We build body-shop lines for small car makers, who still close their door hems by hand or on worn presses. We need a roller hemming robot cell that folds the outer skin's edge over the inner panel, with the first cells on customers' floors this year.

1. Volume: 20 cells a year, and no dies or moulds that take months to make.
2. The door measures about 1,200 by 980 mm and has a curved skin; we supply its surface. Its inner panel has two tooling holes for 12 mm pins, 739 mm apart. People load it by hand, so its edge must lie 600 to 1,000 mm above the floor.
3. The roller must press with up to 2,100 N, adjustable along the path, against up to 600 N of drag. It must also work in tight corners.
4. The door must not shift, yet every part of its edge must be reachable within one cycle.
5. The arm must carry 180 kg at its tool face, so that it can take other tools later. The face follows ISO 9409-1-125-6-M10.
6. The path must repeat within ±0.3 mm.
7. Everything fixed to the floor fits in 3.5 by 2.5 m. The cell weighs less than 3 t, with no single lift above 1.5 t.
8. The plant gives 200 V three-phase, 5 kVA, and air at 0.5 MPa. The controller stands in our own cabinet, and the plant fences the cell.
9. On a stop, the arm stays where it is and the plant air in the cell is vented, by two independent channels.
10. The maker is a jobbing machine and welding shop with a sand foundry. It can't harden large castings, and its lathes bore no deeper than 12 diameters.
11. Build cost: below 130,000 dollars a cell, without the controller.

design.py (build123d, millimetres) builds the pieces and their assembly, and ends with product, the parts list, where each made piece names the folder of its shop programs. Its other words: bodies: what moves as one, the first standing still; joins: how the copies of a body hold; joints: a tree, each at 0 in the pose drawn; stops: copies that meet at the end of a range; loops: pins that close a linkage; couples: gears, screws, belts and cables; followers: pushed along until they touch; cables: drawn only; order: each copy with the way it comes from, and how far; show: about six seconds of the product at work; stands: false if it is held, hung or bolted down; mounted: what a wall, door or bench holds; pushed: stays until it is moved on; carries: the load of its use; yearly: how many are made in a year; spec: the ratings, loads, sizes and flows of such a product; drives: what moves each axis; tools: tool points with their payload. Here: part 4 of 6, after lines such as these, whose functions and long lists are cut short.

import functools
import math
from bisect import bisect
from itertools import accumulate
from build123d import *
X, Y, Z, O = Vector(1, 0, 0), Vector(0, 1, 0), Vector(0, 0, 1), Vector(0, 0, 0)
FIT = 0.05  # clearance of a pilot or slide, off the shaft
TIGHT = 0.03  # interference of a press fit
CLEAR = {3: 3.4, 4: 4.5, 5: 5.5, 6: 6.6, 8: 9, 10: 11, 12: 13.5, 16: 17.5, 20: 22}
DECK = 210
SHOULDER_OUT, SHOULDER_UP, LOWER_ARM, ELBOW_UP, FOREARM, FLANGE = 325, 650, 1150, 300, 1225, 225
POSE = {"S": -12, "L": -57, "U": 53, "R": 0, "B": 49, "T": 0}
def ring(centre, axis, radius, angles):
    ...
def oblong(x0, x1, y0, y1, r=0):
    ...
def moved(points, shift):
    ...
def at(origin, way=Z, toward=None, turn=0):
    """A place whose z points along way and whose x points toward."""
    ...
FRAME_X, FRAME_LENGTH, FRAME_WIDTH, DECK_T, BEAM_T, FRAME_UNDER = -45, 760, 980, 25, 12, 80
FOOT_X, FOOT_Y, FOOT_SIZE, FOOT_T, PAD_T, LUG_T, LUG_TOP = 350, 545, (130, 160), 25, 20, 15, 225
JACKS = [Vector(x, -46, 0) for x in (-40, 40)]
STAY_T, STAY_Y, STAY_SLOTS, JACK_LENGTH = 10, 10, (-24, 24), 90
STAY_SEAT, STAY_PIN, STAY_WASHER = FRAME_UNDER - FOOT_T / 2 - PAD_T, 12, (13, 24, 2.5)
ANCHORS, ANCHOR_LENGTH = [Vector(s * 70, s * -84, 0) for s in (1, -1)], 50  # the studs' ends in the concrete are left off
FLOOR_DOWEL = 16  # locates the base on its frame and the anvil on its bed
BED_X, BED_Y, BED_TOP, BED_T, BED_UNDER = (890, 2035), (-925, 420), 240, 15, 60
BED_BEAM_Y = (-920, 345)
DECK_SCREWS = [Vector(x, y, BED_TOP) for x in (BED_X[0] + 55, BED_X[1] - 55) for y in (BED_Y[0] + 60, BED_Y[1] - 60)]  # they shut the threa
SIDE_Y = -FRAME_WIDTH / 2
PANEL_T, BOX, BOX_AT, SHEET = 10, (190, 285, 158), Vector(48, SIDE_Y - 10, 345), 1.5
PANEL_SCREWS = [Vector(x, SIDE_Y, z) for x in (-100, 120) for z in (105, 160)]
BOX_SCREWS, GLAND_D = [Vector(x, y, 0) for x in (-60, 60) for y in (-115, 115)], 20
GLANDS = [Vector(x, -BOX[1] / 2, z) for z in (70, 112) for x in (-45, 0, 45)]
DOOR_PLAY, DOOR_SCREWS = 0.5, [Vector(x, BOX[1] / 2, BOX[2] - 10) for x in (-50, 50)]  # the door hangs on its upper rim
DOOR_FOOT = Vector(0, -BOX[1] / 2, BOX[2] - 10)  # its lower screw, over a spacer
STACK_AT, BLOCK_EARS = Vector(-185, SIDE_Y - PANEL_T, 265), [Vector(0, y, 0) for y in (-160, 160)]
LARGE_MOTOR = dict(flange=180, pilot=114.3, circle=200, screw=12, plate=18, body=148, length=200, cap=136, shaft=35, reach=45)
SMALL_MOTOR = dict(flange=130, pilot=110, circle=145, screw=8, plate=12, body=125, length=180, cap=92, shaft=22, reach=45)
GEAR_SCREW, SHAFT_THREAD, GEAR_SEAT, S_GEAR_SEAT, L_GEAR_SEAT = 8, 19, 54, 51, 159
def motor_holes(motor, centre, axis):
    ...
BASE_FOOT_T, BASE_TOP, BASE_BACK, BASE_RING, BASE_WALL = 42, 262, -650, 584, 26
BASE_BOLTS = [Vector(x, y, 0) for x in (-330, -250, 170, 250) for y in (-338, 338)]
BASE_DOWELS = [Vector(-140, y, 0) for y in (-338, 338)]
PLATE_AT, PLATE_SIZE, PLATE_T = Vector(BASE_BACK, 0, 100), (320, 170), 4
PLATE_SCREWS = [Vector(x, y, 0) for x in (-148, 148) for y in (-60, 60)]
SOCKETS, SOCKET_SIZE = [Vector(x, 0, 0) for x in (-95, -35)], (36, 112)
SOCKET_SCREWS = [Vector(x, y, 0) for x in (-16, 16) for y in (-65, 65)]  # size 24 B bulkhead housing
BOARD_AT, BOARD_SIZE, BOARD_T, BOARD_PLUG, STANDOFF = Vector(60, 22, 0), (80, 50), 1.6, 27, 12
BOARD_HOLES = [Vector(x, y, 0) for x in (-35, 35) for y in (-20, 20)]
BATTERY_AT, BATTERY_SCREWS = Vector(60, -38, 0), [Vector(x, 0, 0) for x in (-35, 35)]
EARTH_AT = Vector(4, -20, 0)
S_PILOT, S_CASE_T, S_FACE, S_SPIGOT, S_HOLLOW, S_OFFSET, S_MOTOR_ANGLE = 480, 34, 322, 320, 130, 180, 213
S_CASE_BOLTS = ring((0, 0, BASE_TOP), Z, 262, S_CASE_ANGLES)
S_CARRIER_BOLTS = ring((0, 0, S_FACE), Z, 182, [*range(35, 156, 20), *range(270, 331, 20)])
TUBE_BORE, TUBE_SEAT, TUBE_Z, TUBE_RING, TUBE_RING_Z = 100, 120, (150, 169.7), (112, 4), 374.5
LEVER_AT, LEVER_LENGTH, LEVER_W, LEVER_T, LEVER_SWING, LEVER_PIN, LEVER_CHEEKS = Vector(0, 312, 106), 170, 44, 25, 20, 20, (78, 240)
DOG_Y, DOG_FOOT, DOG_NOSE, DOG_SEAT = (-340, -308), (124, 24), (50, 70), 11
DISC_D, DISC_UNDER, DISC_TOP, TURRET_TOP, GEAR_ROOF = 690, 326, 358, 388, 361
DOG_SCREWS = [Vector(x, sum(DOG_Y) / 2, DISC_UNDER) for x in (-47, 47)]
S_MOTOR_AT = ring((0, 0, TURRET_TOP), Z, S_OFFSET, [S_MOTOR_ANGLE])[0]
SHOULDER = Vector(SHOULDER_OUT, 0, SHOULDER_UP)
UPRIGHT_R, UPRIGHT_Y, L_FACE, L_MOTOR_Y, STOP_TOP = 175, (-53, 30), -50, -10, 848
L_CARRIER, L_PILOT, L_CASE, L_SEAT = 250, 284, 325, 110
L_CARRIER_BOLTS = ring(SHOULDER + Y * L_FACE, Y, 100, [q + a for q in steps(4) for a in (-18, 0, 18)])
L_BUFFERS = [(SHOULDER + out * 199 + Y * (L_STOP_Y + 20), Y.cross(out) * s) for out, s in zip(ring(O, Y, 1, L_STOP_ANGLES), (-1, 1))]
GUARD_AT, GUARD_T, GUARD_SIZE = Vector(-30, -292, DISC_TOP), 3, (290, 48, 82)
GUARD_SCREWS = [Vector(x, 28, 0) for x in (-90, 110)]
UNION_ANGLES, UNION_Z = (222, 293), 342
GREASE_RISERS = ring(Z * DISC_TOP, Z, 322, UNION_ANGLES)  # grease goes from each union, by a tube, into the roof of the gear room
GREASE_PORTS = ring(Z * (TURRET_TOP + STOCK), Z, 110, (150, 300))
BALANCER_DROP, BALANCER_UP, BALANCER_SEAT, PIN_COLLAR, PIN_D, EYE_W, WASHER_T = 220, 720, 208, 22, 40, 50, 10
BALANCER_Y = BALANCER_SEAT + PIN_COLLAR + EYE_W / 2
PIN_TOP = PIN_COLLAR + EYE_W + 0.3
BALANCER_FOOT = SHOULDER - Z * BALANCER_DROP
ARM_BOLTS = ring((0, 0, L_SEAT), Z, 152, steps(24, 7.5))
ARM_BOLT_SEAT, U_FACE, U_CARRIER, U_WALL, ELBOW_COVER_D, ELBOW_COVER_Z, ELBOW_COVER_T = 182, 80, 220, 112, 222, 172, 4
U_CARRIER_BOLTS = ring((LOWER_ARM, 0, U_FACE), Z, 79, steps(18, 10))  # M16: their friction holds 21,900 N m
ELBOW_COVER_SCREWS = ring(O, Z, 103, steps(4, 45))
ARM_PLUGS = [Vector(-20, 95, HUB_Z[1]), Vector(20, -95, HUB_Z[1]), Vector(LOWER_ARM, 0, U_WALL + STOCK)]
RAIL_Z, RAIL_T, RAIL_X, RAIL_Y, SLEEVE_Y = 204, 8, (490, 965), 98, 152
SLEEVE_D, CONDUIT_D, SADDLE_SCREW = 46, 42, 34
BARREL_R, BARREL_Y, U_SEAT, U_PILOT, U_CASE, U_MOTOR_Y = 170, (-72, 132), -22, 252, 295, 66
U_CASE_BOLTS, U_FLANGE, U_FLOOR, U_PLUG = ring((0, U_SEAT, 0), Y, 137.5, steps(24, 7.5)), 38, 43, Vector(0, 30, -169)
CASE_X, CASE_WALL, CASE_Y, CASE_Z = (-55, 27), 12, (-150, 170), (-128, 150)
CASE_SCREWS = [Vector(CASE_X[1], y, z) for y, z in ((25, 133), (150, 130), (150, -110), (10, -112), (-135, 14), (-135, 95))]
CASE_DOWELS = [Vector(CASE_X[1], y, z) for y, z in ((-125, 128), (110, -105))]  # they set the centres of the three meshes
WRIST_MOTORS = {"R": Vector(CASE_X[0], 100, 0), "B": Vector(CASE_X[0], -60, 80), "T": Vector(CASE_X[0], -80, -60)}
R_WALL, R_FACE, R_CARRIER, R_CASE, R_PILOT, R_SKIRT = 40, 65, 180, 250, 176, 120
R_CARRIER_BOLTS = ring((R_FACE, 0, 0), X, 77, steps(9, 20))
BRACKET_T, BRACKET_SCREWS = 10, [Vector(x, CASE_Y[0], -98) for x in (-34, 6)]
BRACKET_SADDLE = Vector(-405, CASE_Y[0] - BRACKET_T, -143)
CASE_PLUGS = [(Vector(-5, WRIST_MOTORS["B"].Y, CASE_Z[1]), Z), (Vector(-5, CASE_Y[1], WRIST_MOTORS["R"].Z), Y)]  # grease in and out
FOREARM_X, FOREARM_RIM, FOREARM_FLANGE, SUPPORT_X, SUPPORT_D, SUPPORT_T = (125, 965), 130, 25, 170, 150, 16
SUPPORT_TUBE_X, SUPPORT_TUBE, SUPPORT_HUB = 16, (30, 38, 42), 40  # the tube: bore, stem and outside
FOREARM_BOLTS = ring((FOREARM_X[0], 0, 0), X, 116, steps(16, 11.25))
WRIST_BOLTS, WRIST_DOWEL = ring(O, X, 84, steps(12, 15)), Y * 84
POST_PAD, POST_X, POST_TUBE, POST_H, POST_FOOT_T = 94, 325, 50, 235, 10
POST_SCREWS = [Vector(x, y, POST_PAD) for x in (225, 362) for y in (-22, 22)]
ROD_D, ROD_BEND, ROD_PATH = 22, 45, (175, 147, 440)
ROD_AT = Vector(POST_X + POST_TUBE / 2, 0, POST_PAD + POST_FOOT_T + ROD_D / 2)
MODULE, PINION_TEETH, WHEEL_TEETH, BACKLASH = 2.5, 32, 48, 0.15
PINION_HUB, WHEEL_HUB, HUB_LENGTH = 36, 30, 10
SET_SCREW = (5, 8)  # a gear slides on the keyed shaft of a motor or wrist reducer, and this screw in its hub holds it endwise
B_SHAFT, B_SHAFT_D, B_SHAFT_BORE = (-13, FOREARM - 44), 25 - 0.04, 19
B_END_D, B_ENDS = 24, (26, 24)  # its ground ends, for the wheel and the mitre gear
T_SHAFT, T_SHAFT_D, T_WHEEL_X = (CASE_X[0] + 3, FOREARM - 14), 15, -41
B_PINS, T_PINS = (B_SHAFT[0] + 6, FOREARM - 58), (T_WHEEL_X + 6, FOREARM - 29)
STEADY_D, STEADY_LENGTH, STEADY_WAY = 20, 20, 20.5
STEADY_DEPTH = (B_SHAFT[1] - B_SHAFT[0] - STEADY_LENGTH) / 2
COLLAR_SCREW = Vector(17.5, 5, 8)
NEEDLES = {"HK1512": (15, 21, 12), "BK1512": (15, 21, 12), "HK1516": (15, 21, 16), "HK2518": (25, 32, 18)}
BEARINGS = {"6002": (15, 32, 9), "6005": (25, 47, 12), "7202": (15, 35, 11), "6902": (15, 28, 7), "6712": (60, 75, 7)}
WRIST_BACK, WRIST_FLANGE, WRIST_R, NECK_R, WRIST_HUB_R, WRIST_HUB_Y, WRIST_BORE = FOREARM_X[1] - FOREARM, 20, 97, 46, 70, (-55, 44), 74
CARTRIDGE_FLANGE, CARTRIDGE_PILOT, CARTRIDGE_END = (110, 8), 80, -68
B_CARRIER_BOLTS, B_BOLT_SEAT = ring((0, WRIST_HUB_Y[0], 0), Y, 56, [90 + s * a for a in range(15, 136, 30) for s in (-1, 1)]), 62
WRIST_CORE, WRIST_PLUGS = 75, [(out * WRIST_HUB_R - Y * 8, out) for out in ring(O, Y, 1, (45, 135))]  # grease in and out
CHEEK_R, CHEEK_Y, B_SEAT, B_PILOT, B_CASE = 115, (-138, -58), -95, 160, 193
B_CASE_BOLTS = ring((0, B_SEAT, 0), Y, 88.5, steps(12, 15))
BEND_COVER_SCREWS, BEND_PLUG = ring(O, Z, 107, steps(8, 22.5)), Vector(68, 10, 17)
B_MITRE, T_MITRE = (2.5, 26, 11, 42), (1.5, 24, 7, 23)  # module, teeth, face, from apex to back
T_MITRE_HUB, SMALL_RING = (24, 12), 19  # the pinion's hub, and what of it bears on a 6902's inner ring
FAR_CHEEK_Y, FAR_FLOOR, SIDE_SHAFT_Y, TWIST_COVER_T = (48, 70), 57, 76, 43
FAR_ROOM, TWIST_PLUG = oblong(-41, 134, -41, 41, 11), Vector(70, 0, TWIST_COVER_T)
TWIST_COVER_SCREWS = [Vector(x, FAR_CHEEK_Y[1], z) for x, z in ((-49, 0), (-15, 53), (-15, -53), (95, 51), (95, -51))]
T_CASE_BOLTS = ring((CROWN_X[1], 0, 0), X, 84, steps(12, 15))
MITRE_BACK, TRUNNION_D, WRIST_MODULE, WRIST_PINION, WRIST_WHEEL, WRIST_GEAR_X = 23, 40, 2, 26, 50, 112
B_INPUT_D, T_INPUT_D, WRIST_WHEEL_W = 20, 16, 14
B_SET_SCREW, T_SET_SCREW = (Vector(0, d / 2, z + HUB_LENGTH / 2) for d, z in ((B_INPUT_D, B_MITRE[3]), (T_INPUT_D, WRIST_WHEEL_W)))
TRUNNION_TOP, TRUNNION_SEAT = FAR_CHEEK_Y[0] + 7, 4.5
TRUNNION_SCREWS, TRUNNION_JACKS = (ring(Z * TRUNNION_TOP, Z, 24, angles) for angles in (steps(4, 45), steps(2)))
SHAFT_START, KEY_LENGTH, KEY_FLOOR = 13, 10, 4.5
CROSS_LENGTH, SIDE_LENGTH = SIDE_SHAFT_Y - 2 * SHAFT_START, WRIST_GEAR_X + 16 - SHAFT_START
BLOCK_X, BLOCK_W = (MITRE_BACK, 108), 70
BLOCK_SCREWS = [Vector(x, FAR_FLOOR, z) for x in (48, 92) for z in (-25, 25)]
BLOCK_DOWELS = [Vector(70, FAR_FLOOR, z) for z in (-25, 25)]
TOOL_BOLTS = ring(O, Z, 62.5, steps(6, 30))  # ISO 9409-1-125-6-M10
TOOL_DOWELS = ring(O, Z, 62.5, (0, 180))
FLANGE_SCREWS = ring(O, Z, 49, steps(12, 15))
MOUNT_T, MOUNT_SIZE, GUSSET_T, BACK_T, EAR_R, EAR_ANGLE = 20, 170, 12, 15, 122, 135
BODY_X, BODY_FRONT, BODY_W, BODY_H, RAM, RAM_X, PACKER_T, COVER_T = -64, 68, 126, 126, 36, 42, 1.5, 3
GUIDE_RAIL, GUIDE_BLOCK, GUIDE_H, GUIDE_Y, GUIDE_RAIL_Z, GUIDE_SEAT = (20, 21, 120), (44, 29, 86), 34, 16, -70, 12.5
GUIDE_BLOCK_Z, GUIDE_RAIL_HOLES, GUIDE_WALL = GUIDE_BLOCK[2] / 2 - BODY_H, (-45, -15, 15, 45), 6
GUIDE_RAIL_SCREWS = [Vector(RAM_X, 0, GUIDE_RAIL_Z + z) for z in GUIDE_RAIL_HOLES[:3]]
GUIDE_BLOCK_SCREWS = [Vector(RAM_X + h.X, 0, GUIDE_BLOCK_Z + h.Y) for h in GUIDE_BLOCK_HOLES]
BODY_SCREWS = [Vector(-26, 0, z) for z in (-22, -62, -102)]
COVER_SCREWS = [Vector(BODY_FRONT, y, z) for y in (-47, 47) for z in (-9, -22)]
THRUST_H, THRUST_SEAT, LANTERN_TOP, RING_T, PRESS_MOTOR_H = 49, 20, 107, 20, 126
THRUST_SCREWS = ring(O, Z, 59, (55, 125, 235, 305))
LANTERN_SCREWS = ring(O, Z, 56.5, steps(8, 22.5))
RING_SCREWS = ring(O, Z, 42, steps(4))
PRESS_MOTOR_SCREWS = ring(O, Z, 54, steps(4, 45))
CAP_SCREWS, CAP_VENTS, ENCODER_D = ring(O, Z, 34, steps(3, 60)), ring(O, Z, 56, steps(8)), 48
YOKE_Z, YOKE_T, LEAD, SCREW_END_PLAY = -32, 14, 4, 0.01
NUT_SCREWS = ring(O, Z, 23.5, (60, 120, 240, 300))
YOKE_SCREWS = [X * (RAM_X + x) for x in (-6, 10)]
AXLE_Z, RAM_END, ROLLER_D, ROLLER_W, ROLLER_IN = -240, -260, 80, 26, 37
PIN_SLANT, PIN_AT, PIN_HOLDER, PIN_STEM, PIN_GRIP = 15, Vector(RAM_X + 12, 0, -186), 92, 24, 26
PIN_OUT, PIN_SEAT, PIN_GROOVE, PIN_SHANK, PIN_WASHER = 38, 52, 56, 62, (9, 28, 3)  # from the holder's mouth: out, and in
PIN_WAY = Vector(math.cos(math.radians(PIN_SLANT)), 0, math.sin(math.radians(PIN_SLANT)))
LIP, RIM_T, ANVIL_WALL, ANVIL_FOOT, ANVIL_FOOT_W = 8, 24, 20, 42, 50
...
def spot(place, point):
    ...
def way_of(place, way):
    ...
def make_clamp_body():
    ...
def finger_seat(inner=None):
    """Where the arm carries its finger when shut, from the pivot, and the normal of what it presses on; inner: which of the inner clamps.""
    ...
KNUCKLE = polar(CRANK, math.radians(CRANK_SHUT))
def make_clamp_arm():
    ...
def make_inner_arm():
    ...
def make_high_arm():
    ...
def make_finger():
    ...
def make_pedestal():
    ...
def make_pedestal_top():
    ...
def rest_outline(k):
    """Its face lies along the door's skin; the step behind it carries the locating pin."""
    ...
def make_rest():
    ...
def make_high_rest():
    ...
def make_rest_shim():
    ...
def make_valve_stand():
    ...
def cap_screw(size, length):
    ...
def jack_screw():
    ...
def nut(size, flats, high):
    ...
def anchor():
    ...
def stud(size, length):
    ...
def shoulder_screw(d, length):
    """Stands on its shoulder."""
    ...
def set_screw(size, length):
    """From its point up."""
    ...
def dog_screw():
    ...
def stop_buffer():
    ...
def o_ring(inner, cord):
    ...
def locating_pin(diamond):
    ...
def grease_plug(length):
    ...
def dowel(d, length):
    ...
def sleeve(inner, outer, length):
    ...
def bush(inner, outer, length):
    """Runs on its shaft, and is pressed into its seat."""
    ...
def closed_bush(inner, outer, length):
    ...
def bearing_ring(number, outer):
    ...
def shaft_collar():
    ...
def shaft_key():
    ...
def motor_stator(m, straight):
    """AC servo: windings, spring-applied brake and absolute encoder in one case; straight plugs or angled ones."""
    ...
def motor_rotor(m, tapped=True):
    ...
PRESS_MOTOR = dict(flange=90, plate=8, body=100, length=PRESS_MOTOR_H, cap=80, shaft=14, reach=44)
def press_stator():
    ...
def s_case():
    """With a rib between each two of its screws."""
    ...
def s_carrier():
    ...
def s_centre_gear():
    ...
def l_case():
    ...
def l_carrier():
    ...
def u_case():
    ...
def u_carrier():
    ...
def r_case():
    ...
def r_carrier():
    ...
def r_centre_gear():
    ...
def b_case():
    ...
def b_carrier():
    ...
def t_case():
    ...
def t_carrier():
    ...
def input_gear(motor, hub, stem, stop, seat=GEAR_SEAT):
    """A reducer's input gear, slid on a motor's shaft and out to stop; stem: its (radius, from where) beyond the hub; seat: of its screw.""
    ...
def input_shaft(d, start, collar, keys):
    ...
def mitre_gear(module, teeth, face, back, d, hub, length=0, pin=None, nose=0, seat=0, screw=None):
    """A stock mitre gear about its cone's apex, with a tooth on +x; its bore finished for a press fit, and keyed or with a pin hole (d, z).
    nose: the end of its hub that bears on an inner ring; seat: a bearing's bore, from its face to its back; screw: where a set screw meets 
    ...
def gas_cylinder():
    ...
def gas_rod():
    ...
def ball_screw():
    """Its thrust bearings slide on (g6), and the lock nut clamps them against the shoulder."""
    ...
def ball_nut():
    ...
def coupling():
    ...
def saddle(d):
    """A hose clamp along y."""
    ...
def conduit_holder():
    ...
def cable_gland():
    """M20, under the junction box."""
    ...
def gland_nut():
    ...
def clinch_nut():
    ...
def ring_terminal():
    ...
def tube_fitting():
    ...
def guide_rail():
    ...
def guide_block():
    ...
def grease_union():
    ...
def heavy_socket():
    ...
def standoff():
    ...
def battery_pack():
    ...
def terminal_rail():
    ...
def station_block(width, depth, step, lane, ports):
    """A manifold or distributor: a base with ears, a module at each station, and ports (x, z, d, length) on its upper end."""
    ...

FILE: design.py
def dump_valve():
    """With its air plug to the side, its silencer in front and its socket on top."""
    with BuildPart() as p:
        prism(oblong(-35, 35, -9, 85, 3), Plane.XY, 6)
        prism(oblong(-35, 35, 15, 85, 3), plan(6), 64)
        for point, way, d, length in ((DUMP_OUT, Y, 14, 8), (DUMP_PLUG, -Y, 15, 20), ((-35, 50, 28), -X, 14, 25), ((0, 40, 70), Z, 20, 25)):
            boss([point], way, d, length)
        boss(DUMP_SCREWS, Z, CLEAR[6], 6, Mode.SUBTRACT)
    return p.part


def sensor_plug():
    with BuildPart() as p:
        boss([O], -Z, 12, 9)
        prism(centred(40, 30, 5), Plane.XY, 26)
        boss([(18, 0, 14)], X, 14, 16)
    return p.part


def air_cylinder():
    """50 bore, swung on its head; with ports and a reed switch for each end."""
    h = CYLINDER_D / 2
    with BuildPart() as p:
        prism(centred(CYLINDER_D, CYLINDER_D, 18), plan(16), -38)
        spin([(0, -22), (h - 2, -22), (h - 2, -150), (h, -150), (h, -174, 3), (0, -174)])
        brick(h - 4, h + 7, -8, 8, -140, -34)
        for z in (-126, -62):
            brick(h + 7, h + 15, -10, 10, z - 12, z + 12)
        boss([(0, h - 4, z) for z in (-162, -36)], Y, 14, 18)
        spin([(0, -153), (25.05, -153), (25.05, -39), (10.05, -39), (10.05, 16), (0, 16)], mode=Mode.SUBTRACT)
        for s in (1, -1):
            boss([Y * s * h], Y * -s, 10, 18, Mode.SUBTRACT)
    return p.part


KNUCKLE_OPEN = PIVOT + Vector(math.cos(math.radians(CRANK_SHUT + CLAMP_SWING)), 0, math.sin(math.radians(CRANK_SHUT + CLAMP_SWING))) * CRANK
ROD_REACH = (KNUCKLE_OPEN - TRUNNION).length


def piston_rod():
    with BuildPart() as p:
        spin([(0, -152), (25, -152), (25, -134), (10, -134), (10, ROD_REACH - 38), (0, ROD_REACH - 38)])
        prism([(-12, ROD_REACH - 44), (12, ROD_REACH - 44), (12, ROD_REACH + 12, 11.9), (-12, ROD_REACH + 12, 11.9)], side(18), 36)
        brick(-13, 13, -ARM_T / 2 - 0.3, ARM_T / 2 + 0.3, ROD_REACH - 34, ROD_REACH + 13, Mode.SUBTRACT)
        boss([(0, -18, ROD_REACH)], Y, CLAMP_PIN + PIN_PLAY, 36, Mode.SUBTRACT)
    return p.part


# ---------------------------------------------------------------- where the pieces go


def on(place, points, out):
    return [place * at(p, out) for p in points]


CORNERS = [(x, y) for x in (1, -1) for y in (-1, 1)]
FEET = [at((FRAME_X + x * FOOT_X, y * FOOT_Y, 0), Z, X * -y) for x, y in CORNERS]
STAYS = [foot * at((-x * y * FOOT_SIZE[0] / 2, STAY_Y, PAD_T), X * -x * y, Y * -x * y) for foot, (x, y) in zip(FEET, CORNERS)]
PADS = [foot * (Location() if x * y < 0 else at(Z * PAD_T, -Z, -X)) for foot, (x, y) in zip(FEET, CORNERS)]
STUDS = [foot * Pos(-x * y * a.X, a.Y, 0) for foot, (x, y) in zip(FEET, CORNERS) for a in ANCHORS]
STAY_WASHERS = [stay * Pos(x, STAY_SEAT, STAY_T) for stay in STAYS for x in STAY_SLOTS]
BED_CORNERS = [(x, y, s) for x in (BED_X[0] + 5 + LUG_T / 2, BED_X[1] - 5 - LUG_T / 2) for y, s in zip(BED_BEAM_Y, (-1, 1))]
BOX_PLACE, STACK = at(BOX_AT, -Y, X), at(STACK_AT, -Y, X)
STACK_BLOCK, DUMP = STACK * Rot(0, 0, 180), at(BANK_AT + Vector(BANK_T, DUMP_AT.X, DUMP_AT.Y), X)
DOOR = BOX_PLACE * at((0, -DOOR_PLAY, BOX[2] + SHEET + 2), -Z, X)
MANIFOLD, *TERMINALS = [at(BANK_AT + Vector(BANK_T, u.X, u.Y), X) for u in (MANIFOLD_AT, *TERMINALS_AT)]
PLUGS = [block * at(p + Z * deep, Z, -Y, turn) for block, deep, turn in ((STACK, STACK_DEEP, -90), *((t, TERMINAL_DEEP, -90) for t in TERMINALS)) for p in PLUG_ROW]
PLATE = BASE * at(PLATE_AT, -X, -Y)
BOARD = PLATE * at(BOARD_AT - Z * STANDOFF, -Z, X)
LEVER = BASE * Pos(LEVER_AT) * Rot(0, LEVER_SWING, 0) * at(Y * (1.5 + LEVER_T), -Y, X)

S_MOTOR = TURRET * at(S_MOTOR_AT, Z, -X)
L_MOTOR = TURRET * at(SHOULDER + Y * L_MOTOR_Y, Y, -X)
U_MOTOR = ELBOW * at(Y * U_MOTOR_Y, Y, Z)
R_MOTOR, B_MOTOR, T_MOTOR = (FORE * at(m, -X) for m in WRIST_MOTORS.values())
BALANCER_PINS = [TURRET * at(BALANCER_FOOT - Y * BALANCER_SEAT, -Y), ARM * Pos(BALANCER_UP, 0, BALANCER_SEAT)]
EYES = [spot(pin, Z * (BALANCER_Y - BALANCER_SEAT)) for pin in BALANCER_PINS]
BALANCER_WAY, LEVEL = (EYES[1] - EYES[0]).normalized(), way_of(TURRET, Y)
RAIL_SADDLES = [ARM * at((x, SLEEVE_Y, RAIL_Z + RAIL_T), Z, Y) for x in RAIL_X]
BRACKET_PLACE = FORE * at(BRACKET_SADDLE, -Y, X)
POST_TOP = FORE * Pos(POST_X, 0, POST_PAD + POST_FOOT_T + POST_H)
HOLDER = FORE * Pos(ROD_AT + Vector(ROD_PATH[0] + ROD_PATH[2] - 10, 0, ROD_PATH[1]))
EAR_WAY = polar(1, math.radians(EAR_ANGLE))
EAR = TOOL * at(EAR_WAY * EAR_R, EAR_WAY, Z.cross(EAR_WAY))
CONDUIT_SADDLES = [POST_TOP * at(Z * 8, Z, Y), EAR * Pos(0, -52, 8)]


def meshed(motor):
    """The place of a wrist motor's pinion, turned into mesh with its wheel."""
    bearing = math.degrees(math.atan2(motor.Z, motor.Y))
    return FORE * at(motor + X * 15, X, turn=bearing * (1 + WHEEL_TEETH / PINION_TEETH) + 180 + 180 / PINION_TEETH)


B_PINION, T_PINION = meshed(WRIST_MOTORS["B"]), meshed(WRIST_MOTORS["T"])
B_ROTOR, T_ROTOR = (pinion * at(Z * -15, -Z, X) for pinion in (B_PINION, T_PINION))
BEND_SHAFT, TWIST_SHAFT, CARTRIDGE = FORE * at(X * B_SHAFT[0], X), FORE * at(X * T_SHAFT[0], X), WRIST * at(X * WRIST_BACK, X)
B_INPUT = WRIST * at(O, -Y, X, 180 / B_MITRE[1])
CROSS = WRIST * at(O, Y, Z, 180 / T_MITRE[1])
SIDE = FORK * at(Y * SIDE_SHAFT_Y, X, Y, -POSE["B"])
T_INPUT = FORK * at(O, X, Y, (180 + POSE["B"] * WRIST_PINION) / WRIST_WHEEL)
BEND_COVER, BLOCK, TWIST_COVER = FORK * at(Y * CHEEK_Y[0], -Y, X), FORK * at(Y * FAR_FLOOR, Y, X), FORK * at(Y * FAR_CHEEK_Y[1], Y, X)
SHAFT_BEARINGS = [CARTRIDGE * Pos(0, 0, -CARTRIDGE_FLANGE[1]), WRIST * at(X * CARTRIDGE_END, -X)]
COLLAR = CARTRIDGE * at(Z * -CARTRIDGE_FLANGE[1], -Z)
MITRES, TRUNNION_PLACE, SUPPORT = WRIST * at(O, -X), WRIST * at(O, Y), FORE * at(X * SUPPORT_TUBE_X, X)
SMALL_BEARINGS = [CROSS * Pos(0, 0, MITRE_BACK), CROSS * at(Z * (SIDE_SHAFT_Y - MITRE_BACK), -Z), SIDE * Pos(0, 0, BLOCK_X[0]), SIDE * at(Z * BLOCK_X[1], -Z), MITRES * Pos(0, 0, MITRE_BACK + T_MITRE_HUB[1])]

PRESS_PLACE = HEAD * Pos(0, 0, LANTERN_TOP + RING_T)
COVER, YOKE, AXLE, PIN = HEAD * at(X * BODY_FRONT, X), HEAD * Pos(0, 0, YOKE_Z), HEAD * at((RAM_X, 0, AXLE_Z), X), HEAD * at(PIN_AT, PIN_WAY)
ROLLERS = [AXLE * at(Z * s * ROLLER_IN, Z * s) for s in (1, -1)]
ROLLER_BEARINGS = [roller * Pos(0, 0, z) for roller in ROLLERS for z in (0, BEARINGS["6002"][2] + 4)]
THRUST_BEARINGS = [HEAD * Pos(0, 0, THRUST_SEAT + k * BEARINGS["7202"][2]) for k in (0, 1)]
PIN_BEARINGS, PIN_TAIL = [PIN * Pos(0, 0, PIN_HOLDER - z) for z in (PIN_SEAT, NEEDLES["HK1516"][2])], PIN * at(Z * -PIN_GRIP, -Z)
GUIDE_RAILS, GUIDE_BLOCKS = ([HEAD * at((RAM_X, s * GUIDE_Y, z), Y * s, X) for s in (1, -1)] for z in (GUIDE_RAIL_Z, GUIDE_BLOCK_Z))
ROLLER_POINT = spot(ROLLERS[0], Z * ROLLER_W / 2) - way_of(HEAD, Z) * ROLLER_D / 2

OUTER, UNITS = len(OUTER_CLAMPS), range(1, len(CLAMPS) + 1)
SWINGS = [c * Pos(PIVOT) * Rot(0, -CLAMP_SWING, 0) * at(Y * ARM_T / 2, -Y, X) for c in CLAMPS]
FINGERS = [arm * at((seat := finger_seat(k - OUTER if k >= OUTER else None))[0] + Z * ARM_T / 2, seat[1], Z.cross(seat[1])) for k, arm in enumerate(SWINGS)]
STROKE_WAY = (KNUCKLE_OPEN - TRUNNION).normalized()
CYLINDERS = [c * at(TRUNNION, STROKE_WAY, STROKE_WAY.cross(Y)) for c in CLAMPS]
CLAMP_STROKE = (PIVOT + Vector(KNUCKLE.X, 0, KNUCKLE.Y) - TRUNNION).length - ROD_REACH
ARM_NAMES = [*(f"Clamp arm-{k + 1}" for k in range(CORNER_CLAMP)), "Corner arm-1", *(f"Clamp arm-{k}" for k in range(CORNER_CLAMP + 1, OUTER)), "Inner arm-1", "High arm-1"]
FINGER_NAMES = [name.replace("Clamp arm", "Finger").replace("Corner arm", "Corner finger") for name in ARM_NAMES[:OUTER]] + [f"Finger-{k - 1}" for k in UNITS[OUTER:]]
RESTS, DOOR_SWITCH = [c * at(Y * REST_T / 2, -Y, X) for c in CLAMPS[OUTER:]], at(*on_crown(*DOOR_SWITCH_AT)) * Pos(0, 0, -0.5)
LOCATORS = [c * Pos(LOCATOR_X, 0, rest_outline(k)[1]) for k, c in enumerate(CLAMPS[OUTER:])]
TRUNNION_SIDES = [c * at(TRUNNION + Y * s * CYLINDER_D / 2, Y * s) for c in CLAMPS for s in (-1, 1)]


def motor_screws(motor, *places):
    return [s for place in places for s in on(place, motor_holes(motor, Z * motor["plate"], Z), Z)]


def saddle_screws(*places):
    return [s for place in places for s in on(place, [(x, 0, 5) for x in (-SADDLE_SCREW, SADDLE_SCREW)], Z)]


# Flanges and covers of the grease rooms are bedded in liquid gasket, and plugs and screws that go through into them in thread sealant
SCREWS = {  # socket cap screws of class 12.9, set with thread lock: size, length, body, places
    "Stay screw": (12, 30, "floor", [washer * Pos(0, 0, STAY_WASHER[2]) for washer in STAY_WASHERS]),
    "Panel screw": (10, 20, "floor", on(CELL, moved(PANEL_SCREWS, Y * -PANEL_T), -Y)),
    "Box screw": (6, 12, "floor", on(BOX_PLACE, moved(BOX_SCREWS, Z * (SHEET + 2)), Z)),
    "Door screw": (3, 6, "floor", on(BOX_PLACE, moved(DOOR_SCREWS, Y * SHEET), Y) + on(BOX_PLACE, [DOOR_FOOT - Y * (SHEET + 2 * DOOR_PLAY)], -Y)),
    "Stack screw": (6, 16, "floor", on(STACK, moved(BLOCK_EARS, Z * 8), Z)),
    "Base screw": (20, 65, "floor", on(BASE, moved(BASE_BOLTS, Z * (BASE_FOOT_T - 2)), Z)),
    "Plate screw": (6, 16, "floor", on(PLATE, moved(PLATE_SCREWS, Z * PLATE_T), Z)),
    "Socket screw": (4, 8, "floor", on(PLATE, [s + t + Z * (PLATE_T + 4) for s in SOCKETS for t in SOCKET_SCREWS], Z)),
    "Earth screw": (4, 6, "floor", on(PLATE, [EARTH_AT - Z * 2], -Z)),
    "Board screw": (3, 6, "floor", on(BOARD, moved(BOARD_HOLES, Z * BOARD_T), Z) + on(PLATE, moved(BATTERY_SCREWS, BATTERY_AT - Z * 2), -Z)),
    "S case screw": (12, 55, "floor", on(BASE, moved(S_CASE_BOLTS, Z * S_CASE_T), Z)),
    "Anvil screw": (12, 55, "floor", on(CELL, moved(ANVIL_BOLTS, Z * ANVIL_FOOT), Z)),
    "Deck screw": (16, 20, "floor", on(CELL, DECK_SCREWS, Z)),
    "Stand screw": (8, 20, "floor", on(CELL, moved(BANK_BOLTS, BANK_AT + Z * BANK_T), Z)),
    "Bank screw": (6, 14, "floor", [s for block in (MANIFOLD, *TERMINALS) for s in on(block, moved(BLOCK_EARS, Z * 8), Z)]),
    "Dump screw": (6, 12, "floor", on(DUMP, moved(DUMP_SCREWS, Z * 6), Z)),
    "Rest screw": (8, 30, "floor", [s for c in CLAMPS[OUTER:] for s in on(c, moved(REST_SCREWS, Z * -PEDESTAL_T), -Z)]),
    "Wedge screw": (10, 25, "floor", [s for w in WEDGES for s in on(w, moved(WEDGE_SCREWS, Z * 10), Z)]),
    "Clamp screw": (8, 30, "floor", [s for c in CLAMPS for s in on(c, moved(CLAMP_SCREWS, Z * CLAMP_T), Z)]),
    "Finger screw": (6, 35, None, [f * Pos(0, 0, NOSE_T) for f in FINGERS]),
    "Turret screw": (12, 90, "turret", on(TURRET, moved(S_CARRIER_BOLTS, Z * (TURRET_TOP - 2 - S_FACE)), Z)),
    "Dog screw": (12, 25, "turret", on(TURRET, moved(DOG_SCREWS, Z * -DOG_SEAT), -Z)),
    "Gear screw": (GEAR_SCREW, 25, None, [m * at(Z * -GEAR_SEAT, -Z) for m in (U_MOTOR, R_MOTOR)]),
    "S gear screw with thread lock": (GEAR_SCREW, 20, None, on(S_MOTOR, [Z * -S_GEAR_SEAT], -Z)),
    "L gear screw": (GEAR_SCREW, 130, None, on(L_MOTOR, [Z * -L_GEAR_SEAT], -Z)),
    "S motor screw": (12, 30, "turret", motor_screws(LARGE_MOTOR, S_MOTOR)),
    "L carrier screw": (16, 50, "turret", on(TURRET, moved(L_CARRIER_BOLTS, Y * (L_MOTOR_Y - 17 - L_FACE)), Y)),
    "L motor screw": (12, 35, "turret", motor_screws(LARGE_MOTOR, L_MOTOR)),
    "Guard screw": (8, 16, "turret", on(TURRET, moved(GUARD_SCREWS, GUARD_AT + Z * GUARD_T), Z)),
    "Balancer screw": (16, 120, None, [pin * Pos(0, 0, PIN_TOP + WASHER_T) for pin in BALANCER_PINS]),
    "Arm screw": (12, 100, "lower arm", on(ARM, moved(ARM_BOLTS, Z * (ARM_BOLT_SEAT - L_SEAT)), Z)),
    "U carrier screw": (16, 55, "lower arm", on(ARM, moved(U_CARRIER_BOLTS, Z * (U_WALL - U_FACE)), Z)),
    "Elbow cover screw": (5, 12, "lower arm", on(ARM, moved(ELBOW_COVER_SCREWS, Vector(LOWER_ARM, 0, ELBOW_COVER_Z + ELBOW_COVER_T)), Z)),
    "Rail screw": (10, 20, "lower arm", on(ARM, [(x, RAIL_Y - 6, RAIL_Z + RAIL_T) for x in RAIL_X], Z)),
    "Rail saddle screw": (6, 12, "lower arm", saddle_screws(*RAIL_SADDLES)),
    "U case screw": (12, 60, "elbow", on(ELBOW, moved(U_CASE_BOLTS, Y * -U_FLANGE), -Y)),
    "U motor screw": (12, 35, "elbow", motor_screws(LARGE_MOTOR, U_MOTOR)),
    "R carrier screw": (10, 40, "elbow", on(FORE, moved(R_CARRIER_BOLTS, X * (R_WALL - R_FACE)), -X)),
    "Gear case screw": (8, 90, "elbow", on(FORE, moved(CASE_SCREWS, X * (CASE_X[0] - CASE_X[1] + 9)), -X)),

    "Wrist motor screw": (8, 22, "elbow", motor_screws(SMALL_MOTOR, R_MOTOR, B_MOTOR, T_MOTOR)),
    "Bracket screw": (8, 20, "elbow", on(FORE, moved(BRACKET_SCREWS, Y * -BRACKET_T), -Y)),
    "Bracket saddle screw": (6, 12, "elbow", saddle_screws(BRACKET_PLACE)),
    "Forearm screw": (8, 45, "forearm", on(FORE, moved(FOREARM_BOLTS, X * FOREARM_FLANGE), X)),
    "Wrist screw": (10, 35, "forearm", on(WRIST, moved(WRIST_BOLTS, X * (WRIST_BACK + WRIST_FLANGE)), X)),
    "Post screw": (6, 20, "forearm", on(FORE, moved(POST_SCREWS, Z * POST_FOOT_T), Z)),
    "Post saddle screw": (6, 12, "forearm", saddle_screws(CONDUIT_SADDLES[0])),
    "B carrier screw": (12, 80, "forearm", on(WRIST, moved(B_CARRIER_BOLTS, Y * -B_BOLT_SEAT), -Y)),
    "Trunnion screw": (4, 16, "forearm", on(TRUNNION_PLACE, moved(TRUNNION_SCREWS, Z * -TRUNNION_SEAT), Z)),
    "Collar screw": (5, 14, "bend shaft", on(COLLAR, [COLLAR_SCREW], Y)),
    "B case screw": (8, 40, "fork", on(FORK, moved(B_CASE_BOLTS, Y * -28), -Y)),
    "Bend cover screw": (6, 16, "fork", on(BEND_COVER, moved(BEND_COVER_SCREWS, Z * 8), Z)),
    "Block screw": (6, 40, "fork", on(FORK, moved(BLOCK_SCREWS, Y * (2 * (SIDE_SHAFT_Y - FAR_FLOOR) - 7)), Y)),
    "Twist cover screw": (6, 45, "fork", on(FORK, moved(TWIST_COVER_SCREWS, Y * (TWIST_COVER_T - 7)), Y)),
    "T case screw": (8, 35, "fork", on(FORK, moved(T_CASE_BOLTS, X * 24), X)),
    "Flange screw": (8, 22, "flange", on(TOOL, moved(FLANGE_SCREWS, Z * -9), Z)),
    "Tool screw": (10, 35, "flange", on(TOOL, moved(TOOL_BOLTS, Z * MOUNT_T), Z)),
    "Head saddle screw": (6, 12, "flange", saddle_screws(CONDUIT_SADDLES[1])),
    "Body screw": (8, 25, "flange", [s for k in (-1, 1) for s in on(HEAD, moved(BODY_SCREWS, Y * k * (BODY_W / 2 + GUSSET_T)), Y * k)]),
    "Yoke cover screw": (5, 12, "flange", on(HEAD, moved(COVER_SCREWS, X * COVER_T), X)),
    "Guide block screw": (5, 12, "flange", [s for k in (1, -1) for s in on(HEAD, moved(GUIDE_BLOCK_SCREWS, Y * k * (GUIDE_Y + GUIDE_H + GUIDE_WALL)), Y * k)]),
    "Thrust screw": (8, 50, "flange", on(HEAD, moved(THRUST_SCREWS, Z * (THRUST_H - 14)), Z)),
    "Lantern screw": (5, 20, "flange", on(HEAD, moved(LANTERN_SCREWS, Z * (THRUST_H + 12)), Z)),
    "Ring screw": (6, 25, "flange", on(HEAD, moved(RING_SCREWS, Z * (LANTERN_TOP + RING_T - 7)), Z)),
    "Press motor screw": (6, 16, "flange", on(PRESS_PLACE, moved(PRESS_MOTOR_SCREWS, Z * 8), Z)),
    "Cap screw": (4, 12, "flange", on(PRESS_PLACE, moved(CAP_SCREWS, Z * (PRESS_MOTOR_H + 4)), Z)),
    "Nut screw": (5, 20, "ram", on(YOKE, moved(NUT_SCREWS, Z * (YOKE_T + 10)), Z)),
    "Yoke screw": (8, 20, "ram", on(YOKE, moved(YOKE_SCREWS, Z * (YOKE_T - 8.5)), Z)),
    "Guide rail screw": (5, 20, "ram", [s for k in (1, -1) for s in on(HEAD, moved(GUIDE_RAIL_SCREWS, Y * k * (GUIDE_Y + GUIDE_SEAT)), Y * k)]),
    "Holder screw": (8, 20, "ram", [PIN_TAIL * Pos(0, 0, PIN_WASHER[2])]),
    "Axle screw": (6, 14, "ram", [roller * Pos(0, 0, 25) for roller in ROLLERS]),
}


def screws(name):
    size, length, _, places = SCREWS[name]
    return copies(cap_screw(size, length), places)


def copies(piece, places):
    return [place * piece for place in places]


if __name__ == "__main__":
    assembly = Compound(children=[
        *copies(make_floor_pad(), PADS),  # Floor pad
        *copies(anchor(), STUDS),  # Anchor
        Pos(0, 0, DECK - DECK_T) * make_frame_deck(),  # Frame deck-1
        *copies(make_frame_end(), [at((FRAME_X + x, 0, FRAME_UNDER), X) for x in (5 - FRAME_LENGTH / 2, FRAME_LENGTH / 2 - 5 - BEAM_T)]),  # Frame end
        *copies(make_frame_side(), [at((FRAME_X, y, FRAME_UNDER), -Y, X) for y in (SIDE_Y + BEAM_T, -SIDE_Y)]),  # Frame side
        *copies(make_frame_lug(), [at((FRAME_X + x * FOOT_X - y * LUG_T / 2, -y * SIDE_Y, FRAME_UNDER), X * y, Y * y) for x, y in CORNERS]),  # Frame lug
        *copies(make_frame_foot(), [foot * Pos(0, 0, FRAME_UNDER - FOOT_T) for foot in FEET]),  # Frame foot
        *copies(jack_screw(), [foot * Pos(j + Z * (PAD_T + JACK_LENGTH)) for foot in FEET for j in JACKS]),  # Jack screw
        *copies(nut(20, 30, 18), [foot * Pos(j + Z * FRAME_UNDER) for foot in FEET for j in JACKS]),  # Jack nut
        *copies(make_foot_stay(), STAYS),  # Foot stay
        *copies(sleeve(*STAY_WASHER), STAY_WASHERS),  # Stay washer
        *copies(dowel(STAY_PIN, 30), [stay * Pos(0, STAY_SEAT, STAY_T - 28) for stay in STAYS]),  # Stay pin
        *copies(dowel(FLOOR_DOWEL, 60), on(BASE, moved(BASE_DOWELS, Z * -DECK_T), Z)),  # Base dowel
        at(Y * SIDE_Y, -Y, X) * make_box_panel(),  # Box panel-1
        BOX_PLACE * make_junction_box(),  # Junction box-1
        BOX_PLACE * Pos(0, 0, SHEET) * terminal_rail(),  # Terminal rail-1
        *copies(cable_gland(), on(BOX_PLACE, GLANDS, -Y)),  # Cable gland
        *copies(gland_nut(), on(BOX_PLACE, moved(GLANDS, Y * SHEET), Y)),  # Gland nut
        *copies(clinch_nut(), on(BOX_PLACE, moved(DOOR_SCREWS, Y * -SHEET), -Y) + on(BOX_PLACE, [DOOR_FOOT + Y * SHEET], Y)),  # Door nut
        BOX_PLACE * at(DOOR_FOOT, -Y) * sleeve(CLEAR[3], 9, 2 * DOOR_PLAY),  # Door spacer-1
        DOOR * make_box_door(),  # Box door-1
        STACK_BLOCK * station_block(70, STACK_DEEP, 24, 28, BUS_PORTS),  # Signal stack-1
        BASE * make_base(),  # Base-1
        LEVER * make_stop_lever(),  # Stop lever-1
        BASE * at(LEVER_AT - Y * 13, Y) * shoulder_screw(LEVER_PIN, 40),  # Lever screw-1
        PLATE * make_connector_plate(),  # Connector plate-1
        *copies(heavy_socket(), [PLATE * Pos(s + Z * PLATE_T) for s in SOCKETS]),  # Socket
        *copies(standoff(), on(PLATE, moved(BOARD_HOLES, BOARD_AT), -Z)),  # Standoff
        BOARD * make_battery_board(),  # Battery board-1
        PLATE * at(BATTERY_AT, -Z) * battery_pack(),  # Battery pack-1
        PLATE * at(EARTH_AT, -Z, -Y) * ring_terminal(),  # Earth lug-1
        BASE * s_case(),  # S reducer case-1
        TURRET * s_carrier(),  # S reducer carrier-1
        TURRET * s_centre_gear(),  # S centre gear-1
        TURRET * make_turret(),  # Turret-1
        TURRET * make_centre_tube(),  # Centre tube-1
        TURRET * Pos(0, 0, TUBE_RING_Z) * o_ring(*TUBE_RING),  # Tube seal-1
        TURRET * make_stop_dog(),  # Stop dog-1
        *copies(stop_buffer(), [TURRET * at(*place) for place in L_BUFFERS]),  # Stop buffer
        *copies(motor_stator(LARGE_MOTOR, True), [S_MOTOR, L_MOTOR, U_MOTOR]),  # Large motor
        *copies(motor_rotor(LARGE_MOTOR), [S_MOTOR, L_MOTOR, U_MOTOR]),  # Large rotor
        S_MOTOR * input_gear(LARGE_MOTOR, 26, (35.5, 30), 59, S_GEAR_SEAT),  # S input gear-1
        TURRET * Pos(GUARD_AT) * make_cable_guard(),  # Cable guard-1
        *copies(grease_union(), [TURRET * at(out * DISC_D / 2 + Z * UNION_Z, out, Z) for out in ring(O, Z, 1, UNION_ANGLES)]),  # Grease union
        *copies(tube_fitting(), on(TURRET, GREASE_RISERS + GREASE_PORTS, Z)),  # Tube fitting
        TURRET * l_carrier(),  # L reducer carrier-1
        ARM * l_case(),  # L reducer case-1
        L_MOTOR * input_gear(LARGE_MOTOR, 25, (17, 60), 170, L_GEAR_SEAT),  # L input gear-1
        ARM * make_lower_arm(),  # Lower arm-1
        *copies(grease_plug(10), on(ARM, ARM_PLUGS, Z) + [BEND_COVER * Pos(BEND_PLUG), TWIST_COVER * Pos(TWIST_PLUG)] + [FORE * at(*plug) for plug in CASE_PLUGS] + [WRIST * at(*plug) for plug in WRIST_PLUGS] + on(ELBOW, [U_PLUG], -Z)),  # Grease plug
        ARM * Pos(LOWER_ARM, 0, ELBOW_COVER_Z) * make_elbow_cover(),  # Elbow cover-1
        ARM * Pos(0, 0, RAIL_Z) * make_cable_rail(),  # Cable rail-1
        *copies(saddle(SLEEVE_D), [*RAIL_SADDLES, BRACKET_PLACE]),  # Sleeve saddle
        *copies(make_balancer_pin(), BALANCER_PINS),  # Balancer pin
        *copies(make_balancer_washer(), [pin * Pos(0, 0, PIN_TOP) for pin in BALANCER_PINS]),  # Balancer washer
        at(EYES[0], BALANCER_WAY, LEVEL.cross(BALANCER_WAY)) * gas_cylinder(),  # Balancer cylinder-1
        at(EYES[1], -BALANCER_WAY, BALANCER_WAY.cross(LEVEL)) * gas_rod(),  # Balancer rod-1
        ARM * u_carrier(),  # U reducer carrier-1
        ELBOW * u_case(),  # U reducer case-1
        U_MOTOR * input_gear(LARGE_MOTOR, 24, (25, 30), 54),  # U input gear-1
        ELBOW * make_elbow_housing(),  # Elbow housing-1
        FORE * make_gear_case(),  # Gear case-1
        *copies(dowel(8, 24), on(FORE, moved(CASE_DOWELS, X * -12), X)),  # Case dowel
        FORE * at(X * CASE_X[0], X) * closed_bush(*NEEDLES["BK1512"]),  # End bearing-1
        FORE * at(Y * CASE_Y[0], -Y, X) * make_cable_bracket(),  # Cable bracket-1
        *copies(motor_stator(SMALL_MOTOR, False), [R_MOTOR, B_MOTOR, T_MOTOR]),  # Wrist motor
        *copies(motor_rotor(SMALL_MOTOR), [R_MOTOR, B_ROTOR, T_ROTOR]),  # Wrist rotor
        R_MOTOR * input_gear(SMALL_MOTOR, 17, (36.5, 69), 81),  # R input gear-1
        B_PINION * make_bend_pinion(),  # Bend pinion-1
        T_PINION * make_twist_pinion(),  # Twist pinion-1
        *copies(set_screw(*SET_SCREW), [*(pinion * at((0, SMALL_MOTOR["shaft"] / 2, HUB_LENGTH / 2), Y) for pinion in (B_PINION, T_PINION)), B_INPUT * at(B_SET_SCREW, Y), T_INPUT * at(T_SET_SCREW + Z * WRIST_GEAR_X, Y)]),  # Gear set screw
        FORE * r_carrier(),  # R reducer carrier-1
        FORE * r_case(),  # R reducer case-1
        FORE * r_centre_gear(),  # R centre gear-1
        FORE * make_forearm(),  # Forearm-1
        FORE * at(X * SUPPORT_X, X) * make_shaft_support(),  # Shaft support-1
        SUPPORT * make_support_tube(),  # Support tube-1
        SUPPORT * sleeve(NEEDLES["HK2518"][0], NEEDLES["HK2518"][1] + TIGHT, NEEDLES["HK2518"][2]),  # Support bearing-1
        COLLAR * shaft_collar(),  # Shaft collar-1
        WRIST * at(X * (WRIST_BACK - 12) + WRIST_DOWEL, X) * dowel(8, 24),  # Wrist dowel-1
        CARTRIDGE * make_cartridge(),  # Cartridge-1
        *copies(bearing_ring("6005", True), SHAFT_BEARINGS),  # Shaft bearing outer
        *copies(bearing_ring("6005", False), SHAFT_BEARINGS),  # Shaft bearing inner
        BEND_SHAFT * make_bend_shaft(),  # Bend shaft-1
        BEND_SHAFT * make_bend_wheel(),  # Bend wheel-1
        *copies(dowel(6, 14), [BEND_SHAFT * at((s * 9, 0, 6), X * s) for s in (1, -1)]),  # Bend wheel pin
        BEND_SHAFT * Pos(0, 0, NEEDLES["HK1512"][2]) * bush(*NEEDLES["HK1512"]),  # Needle bearing-1
        BEND_SHAFT * Pos(0, 0, STEADY_DEPTH) * bush(T_SHAFT_D, STEADY_D, STEADY_LENGTH),  # Steady bush-1
        MITRES * mitre_gear(*B_MITRE, B_END_D, 38, -CARTRIDGE_END - B_MITRE[3], (6, FOREARM - B_PINS[1]), 31, bearing_seat("6902")[1]),  # Bend mitre pinion-1
        *copies(dowel(6, 10), [FORE * at((B_PINS[1], s * 9, 0), Y * s) for s in (1, -1)]),  # Bend mitre pin
        TWIST_SHAFT * make_twist_shaft(),  # Twist shaft-1
        FORE * at(X * T_WHEEL_X, X) * make_twist_wheel(),  # Twist wheel-1
        FORE * at((T_PINS[0], -16, 0), Y) * dowel(5, 32),  # Twist wheel pin-1
        MITRES * mitre_gear(*T_MITRE, T_SHAFT_D, *T_MITRE_HUB, (5, FOREARM - T_PINS[1]), SMALL_RING),  # Twist mitre pinion-1
        FORE * at((T_PINS[1], -11, 0), Y) * dowel(5, 22),  # Twist mitre pin-1
        FORE * Pos(0, 0, POST_PAD) * make_post_foot(),  # Post foot-1
        FORE * Pos(POST_X, 0, POST_PAD + POST_FOOT_T) * make_post(),  # Post-1
        POST_TOP * make_post_cap(),  # Post cap-1
        FORE * Pos(ROD_AT) * make_conduit_rod(),  # Conduit rod-1
        HOLDER * conduit_holder(),  # Conduit holder-1
        *copies(saddle(CONDUIT_D), CONDUIT_SADDLES),  # Conduit saddle
        WRIST * make_wrist_base(),  # Wrist base-1
        FORK * make_wrist_fork(),  # Wrist fork-1
        WRIST * b_carrier(),  # B reducer carrier-1
        FORK * b_case(),  # B reducer case-1
        B_INPUT * input_shaft(B_INPUT_D, 28, 115, (32, 50)),  # B input shaft-1
        B_INPUT * mitre_gear(*B_MITRE, B_INPUT_D, 36, HUB_LENGTH, screw=B_SET_SCREW),  # Bend mitre gear-1
        BEND_COVER * make_bend_cover(),  # Bend cover-1
        TRUNNION_PLACE * make_trunnion(),  # Trunnion-1
        WRIST * at(Y * FAR_CHEEK_Y[0], Y) * bearing_ring("6712", True),  # Cheek bearing outer-1
        WRIST * at(Y * FAR_CHEEK_Y[0], Y) * bearing_ring("6712", False),  # Cheek bearing inner-1
        CROSS * Pos(0, 0, SHAFT_START) * make_cross_shaft(),  # Cross shaft-1
        SIDE * Pos(0, 0, SHAFT_START) * make_side_shaft(),  # Side shaft-1
        *copies(bearing_ring("6902", True), SMALL_BEARINGS),  # Small bearing outer
        *copies(bearing_ring("6902", False), SMALL_BEARINGS),  # Small bearing inner
        *copies(shaft_key(), [shaft * Pos(0, 0, SHAFT_START + z) for shaft, length in ((CROSS, CROSS_LENGTH), (SIDE, SIDE_LENGTH)) for z in (KEY_LENGTH / 2, length - KEY_LENGTH / 2)]),  # Key
        *copies(mitre_gear(*T_MITRE, T_SHAFT_D, SMALL_RING), [CROSS, CROSS * at(Z * SIDE_SHAFT_Y, -Z, X), SIDE]),  # Twist mitre gear
        BLOCK * make_bearing_block(),  # Bearing block-1
        *copies(dowel(6, 20), on(FORK, moved(BLOCK_DOWELS, Y * (FAR_CHEEK_Y[0] - FAR_FLOOR)), Y)),  # Block dowel
        SIDE * Pos(0, 0, WRIST_GEAR_X) * make_wrist_pinion(),  # Wrist pinion-1
        T_INPUT * Pos(0, 0, WRIST_GEAR_X) * make_wrist_wheel(),  # Wrist wheel-1
        TWIST_COVER * make_twist_cover(),  # Twist cover-1
        T_INPUT * input_shaft(T_INPUT_D, WRIST_GEAR_X, 170, (WRIST_GEAR_X + 2, WRIST_GEAR_X + WRIST_WHEEL_W + HUB_LENGTH - 2)),  # T input shaft-1
        FORK * t_case(),  # T reducer case-1
        TOOL * t_carrier(),  # T reducer carrier-1
        TOOL * make_tool_flange(),  # Tool flange-1
        *copies(dowel(10, 30), on(TOOL, moved(TOOL_DOWELS, Z * -15), Z)),  # Tool dowel
        TOOL * make_mount_plate(),  # Mount plate-1
        *copies(make_gusset(), [HEAD * at(Y * y, -Y, X) for y in (-BODY_W / 2, BODY_W / 2 + GUSSET_T)]),  # Gusset
        HEAD * at(X * (BODY_X - BACK_T), X) * make_back_plate(),  # Back plate-1
        EAR * make_conduit_arm(),  # Conduit arm-1
        HEAD * make_head_body(),  # Head body-1
        *copies(make_packer(), [HEAD * at(Y * y, -Y, X) for y in (PACKER_T - BODY_W / 2, BODY_W / 2)]),  # Packer
        *copies(guide_block(), GUIDE_BLOCKS),  # Guide block
        *copies(guide_rail(), GUIDE_RAILS),  # Guide rail
        COVER * make_yoke_cover(),  # Yoke cover-1
        HEAD * make_ram(),  # Ram-1
        YOKE * make_yoke(),  # Yoke-1
        YOKE * Pos(0, 0, YOKE_T) * ball_nut(),  # Ball nut-1
        YOKE * Pos(0, 0, YOKE_T + 10) * sleeve(26, 36, 6),  # Buffer-1
        HEAD * ball_screw(),  # Ball screw-1
        HEAD * make_thrust_housing(),  # Thrust housing-1
        *copies(bearing_ring("7202", True), THRUST_BEARINGS),  # Thrust bearing outer

        *copies(bearing_ring("7202", False), THRUST_BEARINGS),  # Thrust bearing inner
        HEAD * Pos(0, 0, THRUST_SEAT + 2 * BEARINGS["7202"][2]) * sleeve(15, 25, 10),  # Screw lock nut-1
        HEAD * make_coupling_housing(),  # Coupling housing-1
        HEAD * coupling(),  # Coupling-1
        HEAD * Pos(0, 0, LANTERN_TOP) * make_motor_ring(),  # Motor ring-1
        PRESS_PLACE * press_stator(),  # Press motor-1
        PRESS_PLACE * motor_rotor(PRESS_MOTOR, tapped=False),  # Press rotor-1
        PRESS_PLACE * Pos(0, 0, PRESS_MOTOR_H) * make_motor_cap(),  # Motor cap-1
        AXLE * make_roller_axle(),  # Roller axle-1
        *copies(make_roller(), ROLLERS),  # Roller
        *copies(bearing_ring("6002", True), ROLLER_BEARINGS),  # Roller bearing outer
        *copies(bearing_ring("6002", False), ROLLER_BEARINGS),  # Roller bearing inner
        *copies(make_axle_washer(), [roller * Pos(0, 0, 22) for roller in ROLLERS]),  # Axle washer
        PIN * make_pin_holder(),  # Pin holder-1
        *copies(bush(*NEEDLES["HK1516"]), PIN_BEARINGS),  # Pin bearing
        PIN_TAIL * sleeve(*PIN_WASHER),  # Holder washer-1
        PIN * at((0, 14.5, PIN_HOLDER - PIN_GROOVE), Y) * dog_screw(),  # Pin keeper-1
        PIN * Pos(0, 0, PIN_HOLDER) * make_pin_roller(),  # Pin roller-1
        *copies(make_bed_foot(), [at((x, y + s * 66, 0), Z, X * -s) for x, y, s in BED_CORNERS]),  # Bed foot
        *copies(make_bed_lug(), [at((x - s * LUG_T / 2, y, FOOT_T), X * s, Y * s) for x, y, s in BED_CORNERS]),  # Bed lug
        *copies(make_bed_side(), [at((x, BED_BEAM_Y[0], BED_UNDER), X) for x in (BED_X[0] + 5, BED_X[1] - 5 - BEAM_T)]),  # Bed side
        *copies(make_bed_end(), [at((BED_X[0] + 5 + BEAM_T, y, BED_UNDER), -Y, X) for y in (BED_BEAM_Y[0] + BEAM_T, BED_BEAM_Y[1])]),  # Bed end
        Pos(0, 0, BED_TOP - BED_T) * make_bed_deck(),  # Bed deck-1
        make_anvil(),  # Anvil-1
        *copies(dowel(FLOOR_DOWEL, 50), on(CELL, moved(ANVIL_DOWELS, Z * -BED_T), Z)),  # Anvil dowel
        DOOR_SWITCH * stud(8 - FIT, 30),  # Door switch-1
        *copies(make_pedestal(), [Pos(x, y, BED_TOP) for x, y in INNER_CLAMPS]),  # Pedestal
        *copies(make_pedestal_top(), [c * Pos(0, 0, -PEDESTAL_T) for c in CLAMPS[OUTER:]]),  # Pedestal top
        *copies(make_rest_shim(), CLAMPS[OUTER:]),  # Rest shim
        RESTS[0] * make_rest(),  # Rest-1
        RESTS[1] * make_high_rest(),  # High rest-1
        LOCATORS[0] * locating_pin(False),  # Round locator-1
        LOCATORS[1] * locating_pin(True),  # Diamond locator-1
        *copies(make_clamp_wedge(), WEDGES),  # Clamp wedge
        *copies(make_clamp_body(), CLAMPS),  # Clamp body
        *copies(make_clamp_arm(), SWINGS[:CORNER_CLAMP] + SWINGS[CORNER_CLAMP + 1 : OUTER]),  # Clamp arm
        SWINGS[CORNER_CLAMP] * make_clamp_arm(),  # Corner arm-1
        SWINGS[OUTER] * make_inner_arm(),  # Inner arm-1
        SWINGS[OUTER + 1] * make_high_arm(),  # High arm-1
        *copies(bush(CLAMP_PIN, CLAMP_BUSH, ARM_T), SWINGS),  # Pivot bush
        *copies(make_finger(), FINGERS[:CORNER_CLAMP] + FINGERS[CORNER_CLAMP + 1 :]),  # Finger
        FINGERS[CORNER_CLAMP] * make_finger(),  # Corner finger-1
        *copies(air_cylinder(), CYLINDERS),  # Air cylinder
        *copies(piston_rod(), CYLINDERS),  # Piston rod
        *copies(dowel(CLAMP_PIN, 40), [c * at(PIVOT - Y * 20, Y) for c in CLAMPS]),  # Pivot pin
        *copies(dowel(CLAMP_PIN, 35), [c * at(KNUCKLE_OPEN - Y * 17.5, Y) for c in CLAMPS]),  # Knuckle pin
        *copies(bush(CLAMP_PIN, CLAMP_BUSH, CLAMP_LUG), [place * Pos(0, 0, 1) for place in TRUNNION_SIDES]),  # Trunnion bush
        *copies(shoulder_screw(CLAMP_PIN, 16), TRUNNION_SIDES),  # Cylinder screw
        Pos(BANK_AT) * make_valve_stand(),  # Valve stand-1
        MANIFOLD * station_block(110, MANIFOLD_DEEP, 40, 50, AIR_PORTS),  # Valve manifold-1
        DUMP * dump_valve(),  # Dump valve-1
        *copies(station_block(60, TERMINAL_DEEP, 10, 24, BUS_PORTS), TERMINALS),  # Input block
        *copies(sleeve(21, 25.3, 24), [at(*on_rim(HOSE_HOLE_AT, -LIP - ANVIL_WALL - 2, z)) for z in HOSE_HOLES_Z]),  # Cable bush
        *copies(sensor_plug(), PLUGS),  # Plug
        *screws("Stay screw"),  # Stay screw
        *screws("Panel screw"),  # Panel screw
        *screws("Box screw"),  # Box screw
        *screws("Door screw"),  # Door screw
        *screws("Stack screw"),  # Stack screw
        *screws("Base screw"),  # Base screw
        *screws("Plate screw"),  # Plate screw
        *screws("Socket screw"),  # Socket screw
        *screws("Earth screw"),  # Earth screw
        *screws("Board screw"),  # Board screw
        *screws("S case screw"),  # S case screw
        *screws("Anvil screw"),  # Anvil screw
        *screws("Deck screw"),  # Deck screw
        *screws("Stand screw"),  # Stand screw
        *screws("Bank screw"),  # Bank screw
        *screws("Dump screw"),  # Dump screw
        *screws("Rest screw"),  # Rest screw
        *screws("Wedge screw"),  # Wedge screw
        *screws("Clamp screw"),  # Clamp screw
        *screws("Finger screw"),  # Finger screw
